**Background**

Schools and choirs need a cheap accompanying instrument that a teacher or pupil with no keyboard skill can play. We want an autoharp: a table zither on which the player works one control for each chord with one hand and strums with the other. We are a woodworking shop that makes stringed instruments.

**Goals**

- Range F2 to C6, with every semitone from G2 up.
- 27 chords (ten major, eight minor, nine seventh), and one control that silences everything.
- A child's finger gives 15 N, up to 30 degrees off plumb. That must sound a clean chord within 4 mm of travel.
- All chord controls lie within 160 x 60 mm, so the hand needn't travel.
- At least 50 mm of every string stays clear for strumming.
- Loud enough to lead 30 singers without amplification.
- Holds its tuning within 5 cents for a month, and its body stays true for ten years.
- A teacher can change a string or lift out a chord mechanism with a screwdriver.

**Constraints**

- 2,000 a year, at a works cost of no more than 160 euros.
- Fits a case of 680 x 400 x 110 mm inside, and weighs no more than 5 kg.
- Classrooms at 10 to 30 °C and 30 to 70% humidity.
- A stray strum may hit the chord mechanism sideways with 20 N; it must not jam.
- Takes standard loop-end strings, whose loops fit a 2.5 mm post, and the standard zither tuning wrench, 4.2 mm square.
- The tooling budget covers only small plastics moulds that open straight, without slides.

# The design

## What 43 strings ask of the box

F2 plus every semitone from G2 to C6 makes 43 strings. I set them all at 178 N, so the pull is 43 × 178 = 7.65 kN. Speaking lengths run from 513 mm at F2 to 219 mm at C6. At that tension C6 needs 0.37 mm wire. F2 would need 1.9 mm of solid steel, which is stiff, so the lowest 15 strings get a 0.6 mm core and a bronze wrap.

The pitch is 6.35 mm, which puts the outer strings 267 mm apart. Rails and rounded sides bring the body to 349 mm. At 7.5 mm pitch it would be about 397 mm, with no room left in the case.

## Main choices

| Choice | Alternative | Why it loses |
|---|---|---|
| Three rows of buttons, bars 4.7 mm apart | Two rows | 10.5 mm heads with 1 mm between them need bars 5.75 mm apart: 27 × 5.75 + 10.5 = 166 mm, over the 160 mm limit |
| Bridge line with a knee | One straight line at the same slope | The F2 end lands at x = 740 mm, outside the case |
| | One flatter straight line | Middle strings shrink from 475 to 366 mm and need wire 30% thicker |
| Aluminium bars, 3 mm thick | Maple bars | Equal stiffness at equal height needs 3 × 70/12 = 17.5 mm |
| Cross-laminated pin block | Solid maple | Splits more easily along rows of tight pins, and moves more with humidity |

## Keeping the box from folding

The strings pull about 12.5 mm above the top, so they bend the box as well as squeeze it. Top (4 mm), back (6 mm), 32 mm rails and two braces work as one glued section. Through the 55 mm sound hole it has about 5,700 mm² and 1.27 × 10⁶ mm⁴. Stress in the top is 7,654/5,700 + 7,654 × 35 × 22.7/(1.27 × 10⁶) = 6 MPa, and higher locally at the hole's edge.

The top spans 272 mm between rails. Two spruce braces, 12 x 18 mm, cut that to panels of 85 mm or less, which raises the buckling stress about (272/85)² = 10 times.

## Turning the strings without touching wood

Strings hang on hitch pins in the tail face, out of the player's way. Each climbs over a 4 mm saddle rod, which stands 0.5 mm proud of the face, then over a 2.5 mm tail rod. The pull on the tail bridge is down and inward. It stands on the tail block and bears on the edge of the top: 7,654/(269 × 4) = 7 MPa. It therefore doesn't depend on its glue.

At the other end one bent rod crosses both pin bridges. Guide pins 5 mm behind it set the spacing. They take up to 115 N sideways, so they run 12 mm into the pin block.

Tuning pins are standard, 5 x 45 mm, with 19 mm in a 4.8 mm pilot. A string turns its pin with about 178 × 2.8 = 500 N·mm, which friction must hold.

## Silencing the right strings

Each chord has a sprung bar across all the strings, with felt notched over the notes that sound. At rest the felt is 2.5 mm above F2 and 3.4 mm above C6; the bar rocks to meet the difference. Cell floors stop it at 5 mm.

Each spring's rate is 80,000 × 0.25⁴/(8 × 2.55³ × 16) = 0.15 N/mm. Two take 2 × 0.15 × (3 + 3.4) = 1.9 N when the felt lands, which leaves 13 N of a plumb press for damping. At rest they lift with 0.9 N against a 0.25 N bar.

A press 30 degrees off plumb acts downward with 13 N and sideways with 7.5 N. The button stands 28.5 mm above the bar's feet and 11.5 mm above the dividers, 17 mm apart, so the cell walls push back with 7.5 × (28.5 + 11.5)/17 = 17.6 N in all. The holders are acetal, whose friction on the bars I put at 0.2: that costs 3.5 N, and 13 - 3.5 - 1.9 = 7.6 N is left. The sideways push also bends the bar, by 6 × 7.5/20 = 2.2 mm if nothing stops it, across a 1.7 mm gap. So it leans on the next bar with (7.5 - 1.7 × 20/6)/2 = 0.9 N. At a friction of 0.4 that rub takes 0.4 N, and 7.2 N reaches the felt. It also drags at the next bar, which its springs hold up with 0.9 - 0.25 = 0.65 N. ABS holders, at 0.4, and 0.3 mm spring wire would take 7 N and 4.1 N and leave under 2 N, too little for some 30 strings.

Notches are 4.8 mm wide over plain strings. Over wound strings that would leave G2 only 1 mm a side after the bar's 0.5 mm end float, so those notches are 7 mm. The felt still covers the next string.

Button heads overhang neighbouring bars, so tangs carry them 6 mm above the bars' tops; 1 mm is left at full stroke. Twenty-eight buttons don't divide evenly by three, so two in the far row stand only 9.4 mm apart. Their heads are offset 1.2 mm outward.

A bare bar hit sideways with 20 N at mid-span would bend 6 mm, across a 1.7 mm gap. An aluminium channel on the strumming side takes the blow. It is 16.4 mm deep, which brings it down level with the resting felts; at 10 mm it would leave the whole of the last felt open to the pick. Hit at its lower edge, 23 mm below its shear centre, it bends 20 × 279³/(48 × 70,000 × 477) = 0.3 mm and twists by 20 × 23² × 279/(4 × 26,000 × 34.5) = 0.8 mm there.

## How the pieces are made

| Piece | Material | Process and what it asks |
|---|---|---|
| Top, back | plywood | routed; stock thickness |
| Tail block, rails | maple | routed; rail tongues with round noses; hitch holes drilled on an angle plate |
| Pin block | cross-laminated maple | routed and drilled; plain pilots |
| Braces | spruce | sawn from strip; square ends |
| Bridges | maple | routed; grooves to the rods' radius, bevels |
| Tail cover | maple | hollowed and rounded on the router |
| Rods | stainless 304 wire | cut; one bend in the bridge rod |
| Note scale | aluminium 5052-H32 | laser cut and engraved |
| Bars, 56,000 a year | aluminium 5052-H32 | blanked from 3 mm strip, anodised; R1.5 corners |
| Guard | aluminium 6063-T6 | extruded, sawn, anodised |
| Holders, caps, buttons | acetal holders, ABS caps and buttons | moulded with straight pull; draft and cored walls |
| Damper felts | felt | one stock strip, notched for each chord |
| Cap liners | felt | die-cut |
| Springs | music wire | coiled |

Tuning, guide and hitch pins, strings, dowels, screws and rubber feet are bought in standard sizes.

The cost aim settles three things: plywood rather than a solid spruce top, one felt strip for all chords, and one off-centre bar blank that serves both outer rows, turned end for end.

## Order of assembly

1. Set four dowels in the back. Glue on blocks, rails, braces and top, then sand and lacquer the box, with the bridges' places masked.
2. Glue on the bridges and tape on the note scale. Drive the guide pins while the glue is wet, so that they locate the pin bridges. Add hitch pins and tuning pins.
3. Lay in the rods, string the instrument and raise it evenly to pitch.
4. Fit tail cover, feet and holders.
5. Drop in springs, felted bars and guard. Screw on the lined caps, then press on the buttons.

## Check against the brief

| Target | Verdict |
|---|---|
| Range | Met: 43 strings |
| 27 chords and a mute | Met for the chords: ten major, eight minor, nine seventh. The mute's felt has no notches, but 13 N over 43 strings is only 0.3 N each, so its silence is to be tested |
| Clean chord from 15 N | To be tested, plumb and at 30 degrees: 13 N and 7.2 N reach the felt, or about 0.4 N and 0.24 N for each of some 30 strings. The friction in the second figure is an estimate. Test also that the bars still lift on their soft springs, and that a slanted press doesn't drag the next bar down |
| Travel up to 4 mm | To be tested: the felt touches at 2.5 to 3.4 mm, and pressing it home takes a little more |
| Controls within 160 x 60 mm | Met: 139 x 50 mm |
| 50 mm to strum | Met: 61 mm at C6, guard to bridge |
| Leads 30 singers | To be tested, and also that a hard strum doesn't rattle F2 against the guard, 2.5 mm above it |
| Tuning, and body true for ten years | Tuning missed from 10 to 30 °C: steel outgrows maple by some 6 × 10⁻⁶ per °C, so A3, the thickest plain string at 0.78 mm and 373 MPa, shifts by 200,000 × 6 × 10⁻⁶ × 20 = 24 MPa, or about 56 cents. The shift from 30 to 70% humidity isn't worked out, and must be measured on pitch and body alike. Tuning in a steady room, and the body, to be tested; 6 MPa in the top |
| Case | Met: 604 x 349 x 93 mm |
| 5 kg | Met: 4.5 kg |
| 20 N stray strum | Met for bars and felts at rest, and for a last bar pressed plumb: the guard covers them, and its lower edge moves 0.3 + 0.8 + 0.2 mm of play = 1.3 mm, in a 1.7 mm gap less 0.2 mm for the bar's own play. To be tested for the buttons, which stand above the guard, for a pressed last felt, which reaches below it, and for a last bar pressed at a slant, which can lean on the guard |
| Strings and wrench | Met: 2.5 mm hitch pins, 4.2 mm squares |
| Screwdriver service | Met, though a new string also takes the tuning wrench: three screws free the tail cover, six the caps; buttons pull off |
| Straight-opening moulds | Met for the plastics. Missed for the rest of the tooling: the bars' blanking dies, the guard's extrusion die and the liners' cutting die lie outside the budget. Unless the buyer allows them, the bars must be laser cut, the guard milled and the liners cut by knife |
| 160 euros | Not costed; served by the three choices above. Materials, bought parts and hours must be added up before release |

Trade-offs I accept: the wide bass notches; bars that need more than 15 N to reach their floors against the strings; and bridges that stand mostly on the blocks, which carry the load well but drive the top less directly.

To the buyer: would 5 cents in a steady room do, with retuning when the temperature or humidity changes? And may the tooling budget also cover the dies for bars, guard and liners?

design.py (build123d, millimetres) builds the pieces and their assembly, and ends with product, the parts list, where each made piece names the folder of its shop programs. Its other words: bodies: what moves as one, the first standing still; joins: how the copies of a body hold; joints: a tree, each at 0 in the pose drawn; holds_by: the pair that keeps a setting, or hand, or load; stops: copies that meet at the end of a range; springs: their two ends; cables: drawn only; order: each copy with the way it comes from, and how far; show: about six seconds of the product at work; comes_out: pulls right out; yearly: how many are made in a year; spec: the ratings, loads, sizes and flows of such a product.

FILE: design.py
"""Chord bar zither: 43 strings on a glued wooden box, 27 chord bars and a mute bar."""
from functools import cache
from math import asin, atan2, cos, hypot, pi, radians, sin, sqrt, tan

from build123d import *


# Strings run along x, the bass at -y. They are numbered from 0 at the bass.
NOTES = [41, *range(43, 85)]  # F2, then every semitone from G2 to C6
STRINGS = range(len(NOTES))
STRING_PITCH, WOUND, ON_TOE = 6.35, 15, 20
CORE_D, BARE = 0.6, 7  # a wound string's wrap ends short of the rods
TENSION, SIDE_PULL, FINGER = 178, 115, 15  # newtons in a string, on a guide pin, and on a button

# Box
FOOT_H, BACK_T, FRAME_T, TOP_T = 8, 6, 32, 4
FRAME_Z = FOOT_H + BACK_T
DECK = FRAME_Z + FRAME_T + TOP_T
TAIL_X, SKEW, EDGE_R = 3, 4.5, 2  # tail and toe lean by SKEW, opposite ways
BASS_CORNER, TREBLE_CORNER = -163, 159
OUTLINE = [(25, -170, 300), (510, -170, 420), (586, -143.5, 8), (562.5, 24.5, 40),  # x, y, radius
           (286, 176.5, 4), (252, 157.5, 100), (160, 168, 450), (77, 186.5, 160)]
SOUND_HOLE_X, SOUND_HOLE_D = 165, 55
ROOM_X, ROOM_Y, ROOM_R = 48, 136, 10  # inner faces of tail block and rails
TONGUE_W, TONGUE_L, TONGUE_R, GLUE_GAP = 10, 14, 4.5, 0.1
TONGUE_Y = (154, 149)  # at tail block and pin block; unlike, so a rail goes in one way only
BRACE_Y, BRACE_W, BRACE_H, HOUSED = 45, 12, 18, 8
BRACE_SHORT, SEAT_L, SEAT_W = 5, 52, 28  # the pin block's seats take the braces clear of the guide pins
DOWEL_D, DOWEL_L, DOWEL_HOLE = 6, 40, 6.1  # dowels set back, frame and top to each other for gluing
DOWEL_X, DOWEL_Y, DOWEL_BACK = 70, (8, 128.5), 9  # under the holders, and under the slope bridge
FEET, FOOT_D, FOOT_WEB = [(35, -120), (35, 120), (562, -135), (470, 60)], 20, 3.5
SCREW_D, SCREW_L, SCREW_HOLE, PILOT_D, PILOT_DEPTH = 3.5, 25, 3.8, 2.5, 18  # holders and feet

# Bridges
KNEE_X, KNEE_Y, SLOPE = 511.5, -9.5, 28.5  # where the bridge rod bends
ROD_D, ROD_BEND_R, ROD_ENDS = 2.5, 5, (307, 132)
BRIDGE_FRONT, BRIDGE_BACK, BRIDGE_R = 4, 13, 2  # front and back count from the rod
BRIDGE_H, BEVEL_FROM, BEVEL = 11, 1.5, 20  # the bevel clears the strings on their way down to the pins
BRIDGE_TOP_Y, BRIDGE_ENDS = 138.5, (311, 133)
TAIL_BRIDGE_L, TAIL_BRIDGE_W = 278, 20
TAIL_BEVEL, TAIL_CORNER = 30, 4.5  # the bevel runs through the middle of both rods
TAIL_ROD_X, SADDLE_X, SADDLE_D = 15.5, 1.5, 4  # from the tail face; the saddle rod stands proud of it, so no string touches wood
SADDLE_Z = BRIDGE_H - (TAIL_ROD_X - SADDLE_X) * tan(radians(TAIL_BEVEL))
SCALE_X, SCALE_W, SCALE_L, SCALE_T = 208, 30, 274, 0.8
TICK_W, TICK_DEPTH, TICK_L, OCTAVE_TICK_L = 0.3, 0.3, 12, 24

# Pins
PIN_D, PIN_UP, PIN_DOWN, PIN_CHAMFER = 5, 22, 23, 0.5  # standard zither pin, 5 x 45
PIN_SQUARE, PIN_SQUARE_L = 4.2, 8  # square for a standard zither wrench
PIN_EYE_D, PIN_EYE_Z, PIN_THREAD, COILS = 1.6, 8, 0.5, 3.5  # the eye lies below the rod, and the coils below the eye
PIN_PILOT, PIN_PILOT_DEPTH = 4.8, 23  # tight on the zither pin, whose friction holds the tuning
TOE_ROWS, SLOPE_ROWS = [(36.5, 13.5), (24, 10.5)], [(42, 18.5), (33, 12)]  # from the string's place on the rod
GUIDE_D, GUIDE_BACK = 2, 5
GUIDE_L, GUIDE_UP = 30, 3  # through bridge and top into the pin block, which takes the strings' side pull
GUIDE_HOLE, GUIDE_PILOT, GUIDE_DEPTH = 1.95, 1.9, 12  # snug in the bridge, tight in the block
PIN_PLAY = 0.6  # the top's holes clear tuning pins and guide pins
HITCH_D, HITCH_L, HITCH_PILOT, HITCH_DEPTH = 2.5, 22, 2.3, 17  # for loop-end strings; driven to the hole's floor
HITCH_ROWS, HITCH_SLANT = (18, 12), 10  # below the deck

# Tail cover
COVER_T, COVER_R, COVER_CORNER = 10, 8, 9
HOLLOW_L, HOLLOW_FROM, HOLLOW_TO, HOLLOW_DEPTH, HOLLOW_R, STRING_SLOT = 284, 6, 22.5, 6, 4.5, 2.5
COVER_SCREWS, COVER_SCREW_Z = (-130, 0, 130), 27
COVER_SCREW_D, COVER_SCREW_L, COVER_HOLE, COVER_PILOT = 3, 25, 3.2, 2.1

# Chord action. Heights count from the deck.
CHORDS = "Mute Ab Db Eb7 Eb Bbm Bb7 Bb Fm F7 F Cm C7 C Gm G7 G Dm D7 D Am A7 A Em E7 E Bm B7".split()
ROOTS = {"C": 0, "Db": 1, "D": 2, "Eb": 3, "E": 4, "F": 5, "G": 7, "Ab": 8, "A": 9, "Bb": 10, "B": 11}
INTERVALS = {"": (0, 4, 7), "m": (0, 3, 7), "7": (0, 4, 7, 10)}
BANK_X, BAR_PITCH, CELLS = 109.5, 4.7, 30  # the guard takes the last two cells
BAR_W = 3
BAR_L, BAR_H, BAR_Z, BAR_R = 292, 10, 22, 1.5
LEG_W, LEG_H = 6.5, 8  # a leg at each end lengthens the bar's guide, and the felt lies between the two
TANG_W, TANG_H = 5, 9  # the tang carries the button clear of the next bars
STROKE = 5  # the felt meets the strings, then the legs their cells' floors
FELT_L, FELT_H, FELT_WEB, FELT_R = BAR_L - 2 * (LEG_W + BAR_R), 6, 3, 0.5  # one stock strip for all chords
NOTCH_W, WOUND_NOTCH_W = 4.8, 7  # the wound strings are thicker and swing wider
GUARD_W, GUARD_WALL, GUARD_R = BAR_PITCH + BAR_W, 1.4, 0.4
BUTTON_D, BUTTON_T, BUTTON_RIM, BUTTON_DISH, BUTTON_R = 10.5, 4.5, 1.2, 0.4, 0.5
BUTTON_ROW, BUTTON_OFFSET = 19.5, 1.2
SOCKET_H, SOCKET_TIGHT, SOCKET_LEAD = 3, 0.08, 0.3  # pressed on the tang, and pulled off to lift out a bar
SPRING_D, SPRING_WIRE, SPRING_COILS, SPRING_FREE, SPRING_FITTED = 2.8, 0.25, 16, 15, 12
HOLDER_Y, HOLDER_L, HOLDER_W, HOLDER_R = 146.5, 152, 14, 2
LUG_L, LUG_T, LUG_R, LUG_SCREW_X = 176, 4.5, 3, 83.5
DRAFT, CELL_DRAFT, WALL = 1, 0.5, 1.7
CELL_W, WELL_D, WELL_Y, DIVIDER_Z, WEB_Z = 3.3, 3.2, -3.5, 31, 17
GUARD_H = DIVIDER_Z + GUARD_WALL - (BAR_Z - FELT_H)  # down level with the resting felts
LINER_L, LINER_W, LINER_T = 139, 6, 2
HOLDER_H, CELL_FLOOR, WELL_FLOOR = BAR_Z + BAR_H + LINER_T, BAR_Z - LEG_H - STROKE, BAR_Z - LEG_H - SPRING_FITTED
CAP_L, CAP_W, CAP_T, CAP_R = 151, 13, 4, 1
CAP_SCREWS = [(-72.7, 0), (0, 4), (72.7, 0)]
CAP_SCREW_D, CAP_SCREW_L, CAP_HOLE, CAP_PILOT, CAP_PILOT_DEPTH, BOSS_W = 2.2, 13, 2.4, 1.8, 12, 4.4

UP = (Align.CENTER, Align.CENTER, Align.MIN)
DOWN = (Align.CENTER, Align.CENTER, Align.MAX)
TAIL = Location((TAIL_X, 0, 0), -SKEW)  # x into the box, y along the tail face
SLOPE_RUN = Location((KNEE_X, KNEE_Y, 0), -SLOPE)  # x along the rod, y behind it
TOE_RUN = Location((KNEE_X, KNEE_Y, 0), SKEW - 90)
KNEE_TURN = 90 - SKEW - SLOPE
COVER_L = (TREBLE_CORNER - BASS_CORNER) / cos(radians(SKEW))
COVER_H = BACK_T + FRAME_T + TOP_T
COVER_Y = (TREBLE_CORNER + BASS_CORNER) / 2
HOLDERS = [Location((BANK_X, side * HOLDER_Y, DECK), 90 - side * 90) for side in (1, -1)]
HOLDER_SCREWS = [(BANK_X + end * LUG_SCREW_X, side * HOLDER_Y) for side in (1, -1) for end in (-1, 1)]


def string_y(i):
    return (i - (len(NOTES) - 1) / 2) * STRING_PITCH


def tail_x(y, inward=0):
    return TAIL_X + y * tan(radians(SKEW)) + inward / cos(radians(SKEW))


def rod_x(y, behind=0):
    """Where the bridge rod, or a line behind it, crosses y."""
    lean = radians(90 - SLOPE if y > KNEE_Y else SKEW)
    return KNEE_X - (y - KNEE_Y) * tan(lean) + behind / cos(lean)


def gauge(i):
    """The wire that reaches its note at the common tension; a wound string counts as solid."""
    metres = (rod_x(string_y(i)) - tail_x(string_y(i), TAIL_ROD_X)) / 1000
    hertz = 440 * 2 ** ((NOTES[i] - 69) / 12)
    return round(1000 * sqrt(TENSION / (7850 * pi)) / (metres * hertz), 2)


def wire(i):
    """The steel that lies on the rods and pins."""
    return CORE_D if i < WOUND else gauge(i)


def hitch_y(i):
    """The tail is skewed, so a hitch pin stands where its string's line, unrolled over both rods, meets its row."""
    unrolled = hypot(TAIL_ROD_X - SADDLE_X, BRIDGE_H - SADDLE_Z) + pi * SADDLE_D / 4 + SADDLE_Z + HITCH_ROWS[i % 2]
    return string_y(i) - (unrolled - TAIL_ROD_X) * sin(radians(SKEW))


def guide_pin_at(i):
    y = string_y(i) + (GUIDE_D + wire(i)) / 2
    return rod_x(y, GUIDE_BACK), y


def tuning_pin_at(i):
    dx, dy = (TOE_ROWS if i < ON_TOE else SLOPE_ROWS)[i % 2]
    return rod_x(string_y(i)) + dx, string_y(i) + dy


def on_tail(y, below, slant=0):
    """A place on the tail face, at the frame's height, with z pointing out of the wood."""
    return Pos(tail_x(y), y, FRAME_T + TOP_T - below) * Rot(0, 0, -SKEW) * Rot(0, -90 - slant, 0)


def cell_x(k):
    return (k - (CELLS - 1) / 2) * BAR_PITCH


def brace_ends(side):
    return ROOM_X - HOUSED, round(rod_x(side * BRACE_Y + BRACE_W / 2) - BRACE_SHORT)


GUIDE_PINS = [guide_pin_at(i) for i in STRINGS]
TUNING_PINS = [tuning_pin_at(i) for i in STRINGS]
HITCH_PINS = [on_tail(hitch_y(i), HITCH_ROWS[i % 2], HITCH_SLANT) for i in STRINGS]
COVER_FIXINGS = [on_tail(COVER_Y + y * cos(radians(SKEW)), COVER_SCREW_Z) for y in COVER_SCREWS]
BLOCK_DOWELS = [(rod_x(y, DOWEL_BACK), y) for y in DOWEL_Y]
DOWELS = BLOCK_DOWELS + [(DOWEL_X, side * HOLDER_Y) for side in (-1, 1)]
DOWEL_IN_BACK = DOWEL_L - FRAME_T - TOP_T


@cache
def outline():
    with BuildSketch() as plan:
        Polygon((tail_x(BASS_CORNER), BASS_CORNER), *[c[:2] for c in OUTLINE],
                (tail_x(TREBLE_CORNER), TREBLE_CORNER), align=None)
        for x, y, radius in OUTLINE:
            fillet(plan.vertices().sort_by_distance((x, y, 0))[0], radius)
    return plan.sketch


@cache
def rail_zone(side, gap=0):
    """What a rail takes of the frame: the length between the blocks, and a tongue into each."""
    end = rod_x(side * ROOM_Y)
    with BuildSketch() as zone:
        with Locations((ROOM_X, side * ROOM_Y)):
            Rectangle(end - ROOM_X, ROOM_Y, align=(Align.MIN, Align.MIN if side > 0 else Align.MAX))
        for x, y in zip((ROOM_X, end), TONGUE_Y):
            with Locations((x, side * y)):
                SlotOverall(2 * (TONGUE_L + gap), TONGUE_W + 2 * gap)
            fillet(zone.vertices().sort_by_distance((x, side * y, 0))[:2], TONGUE_R)
    return zone.sketch


@cache
def frame_plan():
    with BuildSketch() as plan:
        add(outline())
        Polygon((ROOM_X, -ROOM_Y), (rod_x(-ROOM_Y), -ROOM_Y), (KNEE_X, KNEE_Y), (rod_x(ROOM_Y), ROOM_Y),
                (ROOM_X, ROOM_Y), align=None, mode=Mode.SUBTRACT)
        with Locations(*[(brace_ends(side)[1] - HOUSED, side * BRACE_Y) for side in (-1, 1)]):
            Rectangle(SEAT_L, SEAT_W, align=(Align.MIN, Align.CENTER))
        fillet([v for v in plan.vertices() if abs(v.Y) < BRACE_Y + SEAT_W and abs(v.X - rod_x(v.Y)) < GLUE_GAP], ROOM_R)
    return plan.sketch


def block_blank(which):
    """One of the two blocks that the rails leave of the frame, with housings for the braces."""
    with BuildSketch() as plan:
        add(frame_plan())
        add([rail_zone(side, GLUE_GAP) for side in (-1, 1)], mode=Mode.SUBTRACT)
    with BuildPart() as part:
        extrude(plan.faces().sort_by(Axis.X)[which], FRAME_T, dir=(0, 0, 1))
        with BuildSketch(Plane.XY.offset(FRAME_T)):
            for side in (-1, 1):
                start, end = brace_ends(side)
                with Locations(((start + end) / 2, side * BRACE_Y)):
                    SlotCenterToCenter(end - start, BRACE_W + 2 * GLUE_GAP)
        extrude(amount=-BRACE_H, mode=Mode.SUBTRACT)
    return part.part


def make_tail_block():
    blank = block_blank(0)
    with BuildPart() as part:
        add(blank)
        with Locations(*HITCH_PINS):
            Hole(HITCH_PILOT / 2, HITCH_DEPTH)
        with Locations(*COVER_FIXINGS):
            Hole(COVER_PILOT / 2, PILOT_DEPTH)
        with Locations(*[(x, y, FRAME_T) for x, y in HOLDER_SCREWS if x < ROOM_X], *FEET[:2]):
            Hole(PILOT_D / 2, PILOT_DEPTH)
    return part.part


def make_pin_block():
    blank = block_blank(-1)
    with BuildPart() as part:
        add(blank)
        for places, d, depth in ((TUNING_PINS, PIN_PILOT, PIN_PILOT_DEPTH), (GUIDE_PINS, GUIDE_PILOT, GUIDE_DEPTH),
                                 (BLOCK_DOWELS, DOWEL_HOLE, FRAME_T)):
            with Locations(*[(x, y, FRAME_T) for x, y in places]):
                Hole(d / 2, depth)
        with Locations(*FEET[2:]):
            Hole(PILOT_D / 2, PILOT_DEPTH)
    return part.part


def make_rail(side):
    """The bass rail (-1) or the treble rail (1)."""
    ring, zone = frame_plan(), rail_zone(side)
    with BuildPart() as part:
        with BuildSketch():
            add(ring)
            add(zone, mode=Mode.INTERSECT)
        extrude(amount=FRAME_T)
        with Locations((BANK_X + LUG_SCREW_X, side * HOLDER_Y, FRAME_T)):
            Hole(PILOT_D / 2, PILOT_DEPTH)
        with Locations((DOWEL_X, side * HOLDER_Y)):
            Hole(DOWEL_HOLE / 2)
    return part.part


def make_brace(side):
    start, end = brace_ends(side)
    with BuildPart() as part:
        Box(end - start, BRACE_W, BRACE_H, align=(Align.MIN, Align.CENTER, Align.MAX))
    return part.part


def tail_bridge_plan(gap=0):
    """The tail bridge's foot, or with a gap at its ends the top's notch for it."""
    with BuildSketch() as plan:
        Rectangle(TAIL_BRIDGE_W, TAIL_BRIDGE_L + 2 * gap, align=(Align.MIN, Align.CENTER))
        fillet(plan.vertices().group_by(Axis.X)[-1], TAIL_CORNER)
    return plan.sketch


def make_top():
    plan, notch = outline(), TAIL * tail_bridge_plan(GLUE_GAP)
    with BuildPart() as part:
        extrude(plan, TOP_T, dir=(0, 0, 1))
        fillet(part.edges().group_by(Axis.Z)[-1], EDGE_R)
        extrude(notch, TOP_T, dir=(0, 0, 1), mode=Mode.SUBTRACT)
        with Locations((SOUND_HOLE_X, 0)):
            Hole(SOUND_HOLE_D / 2)
        for places, d in ((TUNING_PINS, PIN_D + PIN_PLAY), (GUIDE_PINS, GUIDE_D + PIN_PLAY),
                          (HOLDER_SCREWS, SCREW_HOLE), (DOWELS, DOWEL_HOLE)):
            with Locations(*places):
                Hole(d / 2)
    return part.part


def make_back():
    plan = outline()
    with BuildPart() as part:
        extrude(plan, BACK_T, dir=(0, 0, -1))
        fillet(part.edges().group_by(Axis.Z)[0], EDGE_R)
        with Locations(*FEET):
            Hole(SCREW_HOLE / 2)
        with Locations(*DOWELS):
            Hole(DOWEL_HOLE / 2, DOWEL_IN_BACK)
    return part.part


def make_tail_cover():
    """Lies on its inner face; y runs along the tail, and +x is its upper edge."""
    with BuildPart() as part:
        with BuildSketch():
            RectangleRounded(COVER_H, COVER_L, COVER_CORNER)
        extrude(amount=COVER_T)
        fillet(part.edges().group_by(Axis.Z)[-1], COVER_R)
        with BuildSketch():
            with Locations((COVER_H / 2 - (HOLLOW_FROM + HOLLOW_TO) / 2, -COVER_Y)):
                RectangleRounded(HOLLOW_TO - HOLLOW_FROM, HOLLOW_L, HOLLOW_R)
        extrude(amount=HOLLOW_DEPTH, mode=Mode.SUBTRACT)
        with Locations((COVER_H / 2, -COVER_Y)):
            Box(2 * (HOLLOW_FROM + HOLLOW_R), HOLLOW_L, STRING_SLOT, align=UP, mode=Mode.SUBTRACT)
        with Locations(*[(COVER_H / 2 - COVER_SCREW_Z, y, COVER_T) for y in COVER_SCREWS]):
            CounterSinkHole(COVER_HOLE / 2, COVER_SCREW_D, counter_sink_angle=90)
    return part.part


def make_tail_bridge():
    """Stands on the tail block, flush with the tail face; the strings press it against the edge of the top."""
    plan = tail_bridge_plan()
    with BuildPart() as part:
        extrude(Pos(0, 0, -TOP_T) * plan, TOP_T + BRIDGE_H, dir=(0, 0, 1))
        fillet(part.edges().group_by(Axis.Z)[-1], BRIDGE_R)
        split(bisect_by=Plane(Pos(TAIL_ROD_X, 0, BRIDGE_H) * Rot(0, -TAIL_BEVEL, 0)), keep=Keep.BOTTOM)
        with BuildSketch(Plane.XZ):
            for x, z, d in ((SADDLE_X, SADDLE_Z, SADDLE_D), (TAIL_ROD_X, BRIDGE_H, ROD_D)):
                with Locations((x, z)):
                    Circle(d / 2)
        extrude(amount=TAIL_BRIDGE_L, both=True, mode=Mode.SUBTRACT)
    return part.part


def make_tail_rod(d=ROD_D):
    with BuildPart() as part:
        Cylinder(d / 2, TAIL_BRIDGE_L, rotation=(90, 0, 0))
    return part.part


def rod_path(beyond=0):
    """The bridge rod's centre line, from the treble end round the knee, along the slope bridge's x."""
    slope, toe = (length + beyond for length in ROD_ENDS)
    with BuildLine() as path:
        FilletPolyline((-slope, 0), (0, 0), Vector(toe, 0).rotate(Axis.Z, -KNEE_TURN), radius=ROD_BEND_R)
    return path.wire()


def make_bridge_rod(beyond=0):
    path = rod_path(beyond)
    with BuildPart() as part:
        with BuildSketch(Plane.YZ.offset(-ROD_ENDS[0] - beyond)):
            Circle(ROD_D / 2)
        sweep(path=path)
    return part.part


def bridge_corners(run):
    """The plan of the slope or toe bridge: mitred at the knee; the slope bridge ends along the top string."""
    mitre = tan(radians(KNEE_TURN / 2))
    front, back = -BRIDGE_FRONT, BRIDGE_BACK
    if run is TOE_RUN:
        return [(-front * mitre, front), (BRIDGE_ENDS[1], front), (BRIDGE_ENDS[1], back), (-back * mitre, back)]
    rise, tip, slope = BRIDGE_TOP_Y - KNEE_Y, -BRIDGE_ENDS[0], radians(SLOPE)
    return [(tip, front), (front * mitre, front), (back * mitre, back),
            ((back * cos(slope) - rise) / sin(slope), back), (tip, (rise + tip * sin(slope)) / cos(slope))]


def bridge_holes(run):
    pins = GUIDE_PINS[:ON_TOE] if run is TOE_RUN else GUIDE_PINS[ON_TOE:]
    return [tuple((run.inverse() * Pos(*p)).position)[:2] for p in pins]


def make_bridge(run):
    groove = run.inverse() * SLOPE_RUN * Pos(0, 0, BRIDGE_H) * make_bridge_rod(BRIDGE_BACK)
    with BuildPart() as part:
        with BuildSketch():
            Polygon(*bridge_corners(run), align=None)
        extrude(amount=BRIDGE_H)
        fillet(part.edges().filter_by(Axis.X).group_by(Axis.Z)[-1].sort_by(Axis.Y)[0], BRIDGE_R)
        add(groove, mode=Mode.SUBTRACT)
        with Locations(*bridge_holes(run)):
            Hole(GUIDE_HOLE / 2)
        split(bisect_by=Plane(Pos(0, BEVEL_FROM, BRIDGE_H) * Rot(-BEVEL, 0, 0)), keep=Keep.BOTTOM)
    return part.part


def scale_ticks():
    """A tick under each string, a long one at each C."""
    return [(string_y(i), TICK_L if NOTES[i] % 12 else OCTAVE_TICK_L) for i in STRINGS]

def make_note_scale():
    with BuildPart() as part:
        Box(SCALE_W, SCALE_L, SCALE_T, align=UP)
        with BuildSketch(Plane.XY.offset(SCALE_T)):
            for y, length in scale_ticks():
                with Locations((0, y)):
                    Rectangle(length, TICK_W)
        extrude(amount=-TICK_DEPTH, mode=Mode.SUBTRACT)
    return part.part


def make_tuning_pin():
    with BuildPart() as part:
        with Locations((0, 0, PIN_UP)):
            Cylinder(PIN_D / 2, PIN_UP + PIN_DOWN, align=DOWN)
        chamfer(part.edges().filter_by(GeomType.CIRCLE), PIN_CHAMFER)
        with BuildSketch(Plane.XY.offset(PIN_UP)):
            Circle(PIN_D)
            Rectangle(PIN_SQUARE, PIN_SQUARE, mode=Mode.SUBTRACT)
        extrude(amount=-PIN_SQUARE_L, mode=Mode.SUBTRACT)
        with Locations(Plane.XZ * Pos(0, PIN_EYE_Z)):
            Hole(PIN_EYE_D / 2, PIN_D)
    return part.part

def make_holder():
    """A comb of cells, open toward -y, each over a spring well; cored from above and below to even walls."""
    comb = (CELLS - 1) * BAR_PITCH + CELL_W
    inner_l, inner_w = HOLDER_L - 2 * WALL, HOLDER_W - 2 * WALL
    cells = [(cell_x(k), 0) for k in range(CELLS)]
    front = (Align.CENTER, Align.MAX)
    with BuildPart() as part:
        with BuildSketch():
            RectangleRounded(HOLDER_L, HOLDER_W, HOLDER_R)
        extrude(amount=HOLDER_H, taper=DRAFT)
        with BuildSketch():
            RectangleRounded(LUG_L, HOLDER_W, LUG_R)
        extrude(amount=LUG_T, taper=DRAFT)
        with BuildSketch(Plane.XY.offset(CELL_FLOOR)):
            with Locations(*cells):
                Rectangle(CELL_W, HOLDER_W, align=front)
        extrude(amount=HOLDER_H, taper=-CELL_DRAFT, mode=Mode.SUBTRACT)
        with Locations((0, 0, DIVIDER_Z)):  # room for the liner, and for the guard's web
            Box(comb, HOLDER_W, HOLDER_H, align=(*front, Align.MIN), mode=Mode.SUBTRACT)
        with BuildSketch(Plane.XY.offset(CELL_FLOOR)):
            with Locations(*[(x, WELL_Y) for x, _ in cells]):
                Circle(WELL_D / 2)
        extrude(amount=WELL_FLOOR - CELL_FLOOR, taper=CELL_DRAFT, mode=Mode.SUBTRACT)
        for behind, floor in ((0, CELL_FLOOR), (WALL, WEB_Z)):
            with BuildSketch():
                Rectangle(inner_l, inner_w)
                with Locations((0, behind)):
                    Rectangle(comb + 2 * WALL, HOLDER_W, align=front, mode=Mode.SUBTRACT)
            extrude(amount=floor - WALL, taper=DRAFT, mode=Mode.SUBTRACT)
        with BuildSketch(Plane.XY.offset(HOLDER_H)):
            Rectangle(CAP_L - 2 * WALL, CAP_W - 2 * WALL)
            Rectangle(comb + 2 * WALL, HOLDER_W, align=front, mode=Mode.SUBTRACT)
            Rectangle(CAP_L, BOSS_W, mode=Mode.SUBTRACT)
            Rectangle(BOSS_W, HOLDER_W, mode=Mode.SUBTRACT)
        extrude(amount=WEB_Z - HOLDER_H, taper=DRAFT, mode=Mode.SUBTRACT)
        with BuildSketch(Plane.XY.offset(HOLDER_H)):
            with Locations(*CAP_SCREWS):
                Circle(CAP_PILOT / 2)
        extrude(amount=-CAP_PILOT_DEPTH, taper=CELL_DRAFT, mode=Mode.SUBTRACT)
        with Locations((-LUG_SCREW_X, 0), (LUG_SCREW_X, 0)):
            Hole(SCREW_HOLE / 2)
    return part.part


def make_cap():
    with BuildPart() as part:
        with BuildSketch():
            RectangleRounded(CAP_L, CAP_W, HOLDER_R)
        extrude(amount=CAP_T, taper=DRAFT)
        fillet(part.edges().group_by(Axis.Z)[-1], CAP_R)
        with Locations(*CAP_SCREWS):
            Hole(CAP_HOLE / 2)
    return part.part


def make_liner():
    with BuildPart() as part:
        with BuildSketch():
            RectangleRounded(LINER_L, LINER_W, FELT_R)
        extrude(amount=LINER_T)
    return part.part


def bar_corners(tang):
    """The bar in side view, from the middle of its underside: a leg at each end, and a tang on top."""
    end, leg, left, right = BAR_L / 2, BAR_L / 2 - LEG_W, tang - TANG_W / 2, tang + TANG_W / 2
    return [(-end, BAR_H), (-end, -LEG_H), (-leg, -LEG_H), (-leg, 0), (leg, 0), (leg, -LEG_H), (end, -LEG_H), (end, BAR_H),
            (right, BAR_H), (right, BAR_H + TANG_H), (left, BAR_H + TANG_H), (left, BAR_H)]


def make_bar(tang=0):
    with BuildPart() as part:
        with BuildSketch() as blank:
            Polygon(*bar_corners(tang), align=None)
            fillet(blank.vertices(), BAR_R)
        extrude(amount=BAR_W, dir=(0, 0, 1))
    return part.part


def make_guard():
    """A channel that straddles the last divider and takes the pick's blows."""
    with BuildPart() as part:
        with BuildSketch(Plane.XZ):
            with Locations((0, GUARD_WALL)):
                RectangleRounded(GUARD_W, GUARD_H, GUARD_R, align=(Align.CENTER, Align.MAX))
            Rectangle(GUARD_W - 2 * GUARD_WALL, GUARD_H, align=(Align.CENTER, Align.MAX), mode=Mode.SUBTRACT)
        extrude(amount=BAR_L / 2, both=True)
    return part.part


def notches(chord):
    """From where to where the felt is cut away over the chord's strings; the outermost notches run out at its ends."""
    root = chord.rstrip("m7")
    tones = {(ROOTS[root] + step) % 12 for step in INTERVALS[chord[len(root):]]} if root in ROOTS else set()
    spans = []
    for i in [i for i in STRINGS if NOTES[i] % 12 in tones]:
        half = (WOUND_NOTCH_W if i < WOUND else NOTCH_W) / 2
        start = string_y(i) - half if i > 0 else -BAR_L / 2
        if spans and start < spans[-1][1]:
            start = spans.pop()[0]
        spans.append((start, string_y(i) + half if i < STRINGS[-1] else BAR_L / 2))
    return spans


def make_felt(chord):
    with BuildPart() as part:
        with BuildSketch():
            Rectangle(FELT_L, FELT_H, align=(Align.CENTER, Align.MAX))
            for start, end in notches(chord):
                with Locations((start, -FELT_WEB)):
                    RectangleRounded(end - start, FELT_H, FELT_R, align=(Align.MIN, Align.MAX), mode=Mode.SUBTRACT)
        extrude(amount=BAR_W, dir=(0, 0, 1))
    return part.part


def make_button(offset=0):
    """A dished head with a socket, whose floor bears on the bar's tang."""
    with BuildPart() as part:
        with BuildSketch():
            with Locations((offset, 0)):
                Circle(BUTTON_D / 2)
        extrude(amount=BUTTON_T, taper=DRAFT)
        fillet(part.edges().group_by(Axis.Z)[-1], BUTTON_R)
        with Locations((offset, 0, BUTTON_T)):
            Hole(BUTTON_D / 2 - BUTTON_RIM, BUTTON_DISH)
        Box(BAR_W - SOCKET_TIGHT, TANG_W - SOCKET_TIGHT, SOCKET_H, align=UP, mode=Mode.SUBTRACT)
        chamfer(part.faces().sort_by(Axis.Z)[0].inner_wires()[0].edges(), SOCKET_LEAD)
    return part.part


def make_spring():
    with BuildPart() as part:
        Cylinder(SPRING_D / 2, SPRING_FITTED, align=UP)
        Hole(SPRING_D / 2 - SPRING_WIRE)
    return part.part


def make_plain_pin(d, length):
    """A wire pin or a dowel."""
    with BuildPart() as part:
        Cylinder(d / 2, length, align=UP)
        chamfer(part.edges().filter_by(GeomType.CIRCLE), d / 10)
    return part.part


def make_screw(d, length, countersunk=False):
    """A pan-head tapping screw, or a countersunk wood screw."""
    head = [(d / 2, -d / 2), (d, 0), (0, 0)] if countersunk else [
        (d / 2, 0), (0.95 * d, 0), (0.95 * d, 0.45 * d), (0.65 * d, 0.8 * d), (0, 0.8 * d)]
    with BuildPart() as part:
        with BuildSketch(Plane.XZ):
            Polygon((0, -length), (d / 10, -length), (d / 2, d - length), *head, align=None)
        revolve(axis=Axis.Z)
        with Locations((0, 0, head[-1][1])):
            for turn in (0, 90):
                Box(d, d / 5, d / 3, rotation=(0, 0, turn), align=DOWN, mode=Mode.SUBTRACT)
    return part.part


def make_foot():
    with BuildPart() as part:
        Cone(0.4 * FOOT_D, FOOT_D / 2, FOOT_H, align=UP)
        with Locations(Rot(180, 0, 0)):
            CounterBoreHole(SCREW_HOLE / 2, FOOT_D / 5, FOOT_H - FOOT_WEB)
    return part.part


def string_run(i):
    """A string's way: looped on its hitch pin, over the rods, round its guide pin, and down to its coils on the tuning pin."""
    y, loop_y, r = string_y(i), hitch_y(i), wire(i) / 2
    hitch, loop, face = DECK - HITCH_ROWS[i % 2], HITCH_D / 2 + r, tail_x(loop_y, -r)
    over, low = DECK + BRIDGE_H + ROD_D / 2 + r, DECK + PIN_EYE_Z - COILS * wire(i)
    saddle = [Vector(SADDLE_X, DECK + SADDLE_Z) + Vector(-SADDLE_D / 2 - 2 * r, 0).rotate(Axis.Z, -a) for a in (15, 45)]
    (gx, _), (px, py), coil = GUIDE_PINS[i], TUNING_PINS[i], PIN_D / 2 + r
    beyond = hypot(px - gx, py - y)
    lead = atan2(py - y, px - gx) + asin(coil / beyond) + pi / 2
    at_guide = low + (over - low) * beyond / (beyond + gx - rod_x(y))
    corners = [Vector(p) for p in (
        (face, loop_y, hitch + 2 * loop), (face, loop_y + loop, hitch), (face, loop_y, hitch - loop),
        (face, loop_y - loop, hitch), (face, loop_y, hitch + 2 * loop), *[(tail_x(y, p.X), y, p.Y) for p in saddle],
        (tail_x(y, TAIL_ROD_X - ROD_D / 8), y, over), (rod_x(y), y, over), (gx, y, at_guide),
        (px + coil * cos(lead), py + coil * sin(lead), low))]
    run = []
    for a, b in zip(corners, corners[1:]):
        way = (b - a).normalized()
        run += [["frame", a + way / 2, way], ["frame", b - way / 2, way]]
    for q in range(1, round(4 * COILS) + 1):
        turn = pi / 2 - q * pi / 2
        run.append(["frame", (px + coil * cos(turn), py + coil * sin(turn), low + q * wire(i) / 4), (sin(turn), -cos(turn), 0)])
    return run + [[f"pin {i + 1}", (px, py + end * PIN_D / 2, DECK + PIN_EYE_Z), (0, 1, 0)] for end in (-0.5, 1)]


def wrap_run(i):
    """The bronze wrap of a wound string, between the bridges."""
    y, z = string_y(i), DECK + BRIDGE_H + (ROD_D + CORE_D) / 2
    return [["frame", (x, y, z), (1, 0, 0)] for x in (tail_x(y, TAIL_ROD_X + BARE), rod_x(y, -BARE))]


BARS = range(len(CHORDS))
BAR_AT = [Pos(BANK_X + cell_x(k), 0, DECK + BAR_Z) for k in BARS]
ON_EDGE, TURNED = Plane.YZ.offset(-BAR_W / 2).location, Rot(0, 0, 180)
SPRING_AT = [(BANK_X + cell_x(k), side * (HOLDER_Y + WELL_Y), DECK + WELL_FLOOR) for k in BARS for side in (1, -1)]
ROWS = {"Blue": (BARS[5::3], BUTTON_ROW), "Red": (BARS[1::3], 0), "Yellow": (BARS[3::3], -BUTTON_ROW)}
FAR, MIDDLE, NEAR = [0, *BARS[2::3]], ROWS["Red"][0], ROWS["Yellow"][0]
BUTTON_Z = BAR_H + TANG_H - SOCKET_H


def felt(chord):
    return BAR_AT[CHORDS.index(chord)] * ON_EDGE * make_felt(chord)


def buttons(colour, button):
    bars, y = ROWS[colour]
    return [BAR_AT[k] * Pos(0, y, BUTTON_Z) * button for k in bars]


if __name__ == "__main__":
    frame, deck = Pos(0, 0, FRAME_Z), Pos(0, 0, DECK)
    button, offset_button = make_button(), make_button(BUTTON_OFFSET)
    bar, outer_bar = make_bar(), make_bar(BUTTON_ROW)
    spring, holder, cap, liner = make_spring(), make_holder(), make_cap(), make_liner()
    tuning_pin, dowel, foot = make_tuning_pin(), make_plain_pin(DOWEL_D, DOWEL_L), make_foot()
    guide_pin, hitch_pin = make_plain_pin(GUIDE_D, GUIDE_L), make_plain_pin(HITCH_D, HITCH_L)
    screw, cap_screw = make_screw(SCREW_D, SCREW_L), make_screw(CAP_SCREW_D, CAP_SCREW_L)
    cover_screw = make_screw(COVER_SCREW_D, COVER_SCREW_L, countersunk=True)
    assembly = Compound(children=[
        frame * make_back(),  # Back-1
        *[frame * Pos(x, y, -DOWEL_IN_BACK) * dowel for x, y in DOWELS],  # Dowel
        frame * make_tail_block(),  # Tail block-1
        frame * make_pin_block(),  # Pin block-1
        frame * make_rail(-1),  # Bass rail-1
        frame * make_rail(1),  # Treble rail-1
        Pos(ROOM_X - HOUSED, -BRACE_Y, DECK - TOP_T) * make_brace(-1),  # Bass brace-1
        Pos(ROOM_X - HOUSED, BRACE_Y, DECK - TOP_T) * make_brace(1),  # Treble brace-1
        Pos(0, 0, DECK - TOP_T) * make_top(),  # Top-1
        deck * TAIL * make_tail_bridge(),  # Tail bridge-1
        deck * SLOPE_RUN * make_bridge(SLOPE_RUN),  # Slope bridge-1
        deck * TOE_RUN * make_bridge(TOE_RUN),  # Toe bridge-1
        deck * TAIL * Pos(TAIL_ROD_X, 0, BRIDGE_H) * make_tail_rod(),  # Tail rod-1
        deck * TAIL * Pos(SADDLE_X, 0, SADDLE_Z) * make_tail_rod(SADDLE_D),  # Saddle rod-1
        deck * SLOPE_RUN * Pos(0, 0, BRIDGE_H) * make_bridge_rod(),  # Bridge rod-1
        Pos(SCALE_X, 0, DECK) * make_note_scale(),  # Note scale-1
        *[Pos(x, y, DECK) * tuning_pin for x, y in TUNING_PINS],  # Tuning pin
        *[Pos(x, y, DECK + BRIDGE_H + GUIDE_UP - GUIDE_L) * guide_pin for x, y in GUIDE_PINS],  # Guide pin
        *[frame * at * Pos(0, 0, -HITCH_DEPTH) * hitch_pin for at in HITCH_PINS],  # Hitch pin
        frame * on_tail(COVER_Y, COVER_H / 2) * make_tail_cover(),  # Tail cover-1
        *[frame * at * Pos(0, 0, COVER_T) * cover_screw for at in COVER_FIXINGS],  # Cover screw
        *[Pos(x, y) * foot for x, y in FEET],  # Foot
        *[Pos(x, y, FOOT_H - FOOT_WEB) * Rot(180, 0, 0) * screw for x, y in FEET],  # Foot screw
        *[at * holder for at in HOLDERS],  # Holder
        *[Pos(x, y, DECK + LUG_T) * screw for x, y in HOLDER_SCREWS],  # Holder screw
        *[at * Pos(0, 0, HOLDER_H) * cap for at in HOLDERS],  # Cap
        *[at * Pos(0, WELL_Y, HOLDER_H - LINER_T) * liner for at in HOLDERS],  # Liner
        *[at * Pos(x, y, HOLDER_H + CAP_T) * cap_screw for at in HOLDERS for x, y in CAP_SCREWS],  # Cap screw
        *[Pos(*at) * spring for at in SPRING_AT],  # Spring
        *[BAR_AT[k] * ON_EDGE * bar for k in MIDDLE],  # Chord bar
        *[BAR_AT[k] * ON_EDGE * outer_bar for k in FAR],  # Outer chord bar
        *[BAR_AT[k] * TURNED * ON_EDGE * outer_bar for k in NEAR],  # Outer chord bar
        Pos(BANK_X + cell_x(CELLS - 1.5), 0, DECK + DIVIDER_Z) * make_guard(),  # Guard-1
        BAR_AT[0] * Pos(0, BUTTON_ROW, BUTTON_Z) * TURNED * offset_button,  # Mute button-1
        BAR_AT[2] * Pos(0, BUTTON_ROW, BUTTON_Z) * offset_button,  # Offset button-1
        *buttons("Blue", button),  # Blue button
        *buttons("Red", button),  # Red button
        *buttons("Yellow", button),  # Yellow button
        felt("Mute"),  # Felt Mute-1
        felt("Ab"),  # Felt Ab-1
        felt("Db"),  # Felt Db-1
        felt("Eb7"),  # Felt Eb7-1
        felt("Eb"),  # Felt Eb-1
        felt("Bbm"),  # Felt Bbm-1
        felt("Bb7"),  # Felt Bb7-1
        felt("Bb"),  # Felt Bb-1
        felt("Fm"),  # Felt Fm-1
        felt("F7"),  # Felt F7-1
        felt("F"),  # Felt F-1
        felt("Cm"),  # Felt Cm-1
        felt("C7"),  # Felt C7-1
        felt("C"),  # Felt C-1
        felt("Gm"),  # Felt Gm-1
        felt("G7"),  # Felt G7-1
        felt("G"),  # Felt G-1
        felt("Dm"),  # Felt Dm-1
        felt("D7"),  # Felt D7-1
        felt("D"),  # Felt D-1
        felt("Am"),  # Felt Am-1
        felt("A7"),  # Felt A7-1
        felt("A"),  # Felt A-1
        felt("Em"),  # Felt Em-1
        felt("E7"),  # Felt E7-1
        felt("E"),  # Felt E-1
        felt("Bm"),  # Felt Bm-1
        felt("B7"),  # Felt B7-1
    ])


def copies(piece, count):
    return [f"{piece}-{n + 1}" for n in range(count)]


def made(folder, material, finish):
    return {"folder": folder, "material": material, "finish": finish}


def put(names, way=(0, 0, 1), travel=60):
    return {"put": names, "from": way, "travel": travel}


RED_LACQUER, BLACK_LACQUER = "#4a1c28 paint", "#141214 paint"
FRAME = ["Tail block-1", "Pin block-1", "Bass rail-1", "Treble rail-1"]
BRACES = ["Bass brace-1", "Treble brace-1"]
BUTTON_OF = {0: "Mute button-1", 2: "Offset button-1",
             **{k: f"{colour} button-{n + 1}" for colour, (bars, _) in ROWS.items() for n, k in enumerate(bars)}}
BAR_OF = dict(zip([*MIDDLE, *FAR, *NEAR], copies("Chord bar", len(MIDDLE)) + copies("Outer chord bar", len(FAR) + len(NEAR))))
DAMPED = BAR_Z - FELT_H - BRIDGE_H - ROD_D / 2 - gauge(STRINGS[-1])  # the stroke at which the felt meets the thinnest string
ACTION = {chord: [BAR_OF[k], f"Felt {chord}-1", BUTTON_OF[k]] for k, chord in enumerate(CHORDS)}
PIN_OUT, PIN_HOME = (360 * mm / PIN_THREAD for mm in (-PIN_DOWN, TOP_T + PIN_PILOT_DEPTH - PIN_DOWN))
OUT_OF_TAIL, OUT_OF_HITCH, OUT_OF_GROOVE = (Plane(at).z_dir for at in (COVER_FIXINGS[0], HITCH_PINS[0], TAIL * Rot(0, -TAIL_BEVEL, 0)))

product = {
    "name": "Chord bar zither (autoharp), 43 strings, 27 chords",
    "yearly": 2000,
    "pieces": {
        "Back": made("back", "plywood", "maple"),  # pale inside; its outside is lacquered red with the box
        "Tail block": made("tail_block", "maple", RED_LACQUER),
        "Pin block": made("pin_block", "plywood", RED_LACQUER),  # cross-laminated rock maple
        "Bass rail": made("bass_rail", "maple", RED_LACQUER),
        "Treble rail": made("treble_rail", "maple", RED_LACQUER),
        "Bass brace": made("bass_brace", "spruce", "spruce"),
        "Treble brace": made("treble_brace", "spruce", "spruce"),
        "Top": made("top", "plywood", RED_LACQUER),
        "Tail cover": made("tail_cover", "maple", RED_LACQUER),
        "Tail bridge": made("tail_bridge", "maple", BLACK_LACQUER),
        "Slope bridge": made("slope_bridge", "maple", BLACK_LACQUER),
        "Toe bridge": made("toe_bridge", "maple", BLACK_LACQUER),
        "Tail rod": made("tail_rod", "stainless steel 304", "stainless steel"),
        "Saddle rod": made("saddle_rod", "stainless steel 304", "stainless steel"),
        "Bridge rod": made("bridge_rod", "stainless steel 304", "stainless steel"),
        "Note scale": made("note_scale", "aluminium 5052-H32", "aluminium"),
        "Holder": made("holder", "POM", "black plastic"),  # acetal, for the bars to slide on
        "Cap": made("cap", "ABS", "black plastic"),
        "Liner": made("liner", "felt", "black felt"),
        "Spring": made("spring", "spring steel", "steel"),
        "Chord bar": made("chord_bar", "aluminium 5052-H32", "aluminium"),
        "Outer chord bar": made("outer_chord_bar", "aluminium 5052-H32", "aluminium"),
        "Guard": made("guard", "aluminium 6063-T6", "aluminium"),
        "Mute button": made("offset_button", "ABS", "white plastic"),
        "Offset button": made("offset_button", "ABS", "#a8243c plastic"),
        "Blue button": made("button", "ABS", "#27407f plastic"),
        "Red button": made("button", "ABS", "#a8243c plastic"),
        "Yellow button": made("button", "ABS", "#d9a032 plastic"),
        **{f"Felt {chord}": made(f"felt_{chord.lower()}", "felt", "#1f4a40 felt") for chord in CHORDS},
        "Tuning pin": {"bought": f"zither pin {PIN_D} x {PIN_UP + PIN_DOWN}, nickel plated", "material": "steel", "finish": "nickel",
                       "threads": [{"male": True, "d": PIN_D, "pitch": -PIN_THREAD, "from": [0, 0, 0], "to": [0, 0, -PIN_DOWN]}]},
        "Guide pin": {"bought": f"bridge pin {GUIDE_D} x {GUIDE_L}, hard-drawn, nickel plated", "material": "steel C45", "finish": "nickel"},
        "Hitch pin": {"bought": f"hitch pin {HITCH_D} x {HITCH_L}, hard-drawn, nickel plated", "material": "steel C45", "finish": "nickel"},
        "Dowel": {"bought": f"beech dowel {DOWEL_D} x {DOWEL_L}", "material": "beech", "finish": "beech"},
        "Cover screw": {"bought": f"WOOD {COVER_SCREW_D}x{COVER_SCREW_L}"},

        "Holder screw": {"bought": f"TAPPING {SCREW_D}x{SCREW_L}"},
        "Foot screw": {"bought": f"TAPPING {SCREW_D}x{SCREW_L}"},
        "Cap screw": {"bought": f"TAPPING {CAP_SCREW_D}x{CAP_SCREW_L}"},
        "Foot": {"bought": f"screw-on rubber foot {FOOT_D} x {FOOT_H}", "material": "rubber", "finish": "black rubber"},
    },
    "bodies": {"frame": ["Back-1"], **{f"bar {chord}": parts for chord, parts in ACTION.items()},
               **{f"pin {i + 1}": [f"Tuning pin-{i + 1}"] for i in STRINGS}},

    "joins": [
        *[[piece, plate, "glue"] for piece in FRAME for plate in ("Back-1", "Top-1")],
        *[[piece, end, "glue"] for piece in FRAME[2:] + BRACES for end in FRAME[:2]],
        *[[piece, "Top-1", "glue"] for piece in BRACES + ["Tail bridge-1", "Slope bridge-1", "Toe bridge-1"]],
        ["Tail bridge-1", "Tail block-1", "glue"],
        *[[dowel, wood, "glue"] for dowel, piece in zip(copies("Dowel", len(DOWELS)), ["Pin block-1", *FRAME[1:]])
          for wood in ("Back-1", piece, "Top-1")],
        ["Note scale-1", "Top-1", "glue"],  # stuck on with transfer tape
        # the strings clamp all three rods in their grooves
        *[[rod, "Tail bridge-1", "rests"] for rod in ("Tail rod-1", "Saddle rod-1")],
        *[["Bridge rod-1", bridge, "rests"] for bridge in ("Slope bridge-1", "Toe bridge-1")],
        *[[f"Guide pin-{i + 1}", wood, "press"] for i in STRINGS
          for wood in ("Toe bridge-1" if i < ON_TOE else "Slope bridge-1", "Pin block-1")],
        *[[f"Hitch pin-{i + 1}", "Tail block-1", "press"] for i in STRINGS],
        *[[f"Liner-{n}", f"Cap-{n}", "glue"] for n in (1, 2)],
        *[join for bar, strip, button in ACTION.values() for join in ([strip, bar, "glue"], [button, bar, "press"])],
    ],
    "joints": [
        # a bar is guided at both ends, and can also rock a little to settle on the strings
        *[{"name": f"press {chord}", "type": "slide", "on": "frame", "moves": f"bar {chord}",
           "at": BAR_AT[k].position, "axis": [0, 0, -1], "range": [0, STROKE]} for k, chord in enumerate(CHORDS)],
        # with its string on, a pin turns only a little either way; the range is that of the bare pin
        *[{"name": f"tune {i + 1}", "type": "screw", "on": "frame", "moves": f"pin {i + 1}", "at": [x, y, DECK], "axis": [0, 0, -1],
           "pitch": PIN_THREAD, "range": [PIN_OUT, PIN_HOME], "comes_out": True,
           "holds_by": [f"Tuning pin-{i + 1}", "Pin block-1"]} for i, (x, y) in enumerate(TUNING_PINS)],
    ],
    "stops": [
        # in play the felt stops on the strings, and the cell's floor only takes a heavy hand
        *[{"joint": f"press {chord}", "at": at, "between": [parts[0], stop]}
          for chord, parts in ACTION.items() for at, stop in ((0, "Liner-1"), (STROKE, "Holder-1"))],
        *[{"joint": f"tune {i + 1}", "at": PIN_HOME, "between": [f"Tuning pin-{i + 1}", "Pin block-1"]} for i in STRINGS],
    ],
    "springs": [{"copy": f"Spring-{n + 1}", "from": ["frame", [x, y, z]], "to": [f"bar {CHORDS[n // 2]}", [x, y, z + SPRING_FITTED]]}
                for n, (x, y, z) in enumerate(SPRING_AT)],
    "cables": [*[{"d": wire(i), "finish": "steel", "through": string_run(i)} for i in STRINGS],
               *[{"d": gauge(i), "finish": "brass", "through": wrap_run(i)} for i in range(WOUND)]],
    "order": [
        {"put": ["Back-1"]}, put(copies("Dowel", len(DOWELS))), put(FRAME[:2]), put(FRAME[2:]), put(BRACES), put(["Top-1"]),
        # the box is sanded and lacquered here as one, though each of its pieces lists the coat
        put(["Tail bridge-1", "Slope bridge-1", "Note scale-1"]), put(["Toe bridge-1"]),
        # the guide pins go in while the glue is wet, and so set their bridges in place
        put(copies("Guide pin", len(NOTES))), put(copies("Hitch pin", len(NOTES)), OUT_OF_HITCH),
        put(copies("Tuning pin", len(NOTES))), put(["Tail rod-1", "Bridge rod-1"]), put(["Saddle rod-1"], OUT_OF_GROOVE),
        # the strings go on here, and are raised evenly to pitch
        put(["Tail cover-1"], OUT_OF_TAIL), put(copies("Cover screw", 3), OUT_OF_TAIL),
        put(copies("Foot", 4), (0, 0, -1)), put(copies("Foot screw", 4), (0, 0, -1)),
        put(copies("Holder", 2)), put(copies("Holder screw", 4)), put(copies("Spring", len(SPRING_AT))),
        *[step for chord, (bar, strip, _) in ACTION.items() for step in (
            {"group": chord, "steps": [{"put": [bar]}, put([strip], (0, 0, -1))]}, put([f"@{chord}"]))],
        put(["Guard-1"]),
        *[step for n in (1, 2) for step in (
            {"group": f"cap {n}", "steps": [{"put": [f"Cap-{n}"]}, put([f"Liner-{n}"], (0, 0, -1))]}, put([f"@cap {n}"]))],
        put(copies("Cap screw", 6)), put(list(BUTTON_OF.values())),
    ],
    "show": [{"move": {"tune 21": 45}, "seconds": 0.8},
             *[{"move": {f"press {chord}": depth}, "seconds": seconds}
               for chord in ("C", "F", "G7", "C", "Mute") for depth, seconds in ((DAMPED, 0.6), (0, 0.4))]],
    "spec": {
        "size": [600, 350, None], "grams": 4500,
        # the first three loads are the strings' pull, spread along each piece: they act together, and cancel in the box
        "loads": [{"on": "Pin block-1", "newtons": TENSION * len(NOTES), "way": [-1, 0, 0]},
                  {"on": "Tail block-1", "newtons": TENSION * len(NOTES), "way": [1, 0, 0]},
                  {"on": "Tail bridge-1", "newtons": round(sqrt(2) * TENSION * len(NOTES)), "way": [1, 0, -1]},
                  {"on": "Tuning pin-1", "newtons": TENSION, "way": [-1, 0, 0], "at": [*TUNING_PINS[0], DECK + PIN_EYE_Z]},
                  {"on": "Hitch pin-1", "newtons": TENSION, "way": [0, 0, 1], "at": (Pos(0, 0, FRAME_Z) * HITCH_PINS[0] * Pos(0, 0, CORE_D)).position},
                  {"on": "Guide pin-2", "newtons": SIDE_PULL, "way": [0, 1, 0], "at": [*GUIDE_PINS[1], DECK + BRIDGE_H]},
                  {"joint": "press C", "newtons": FINGER}],
    },
}
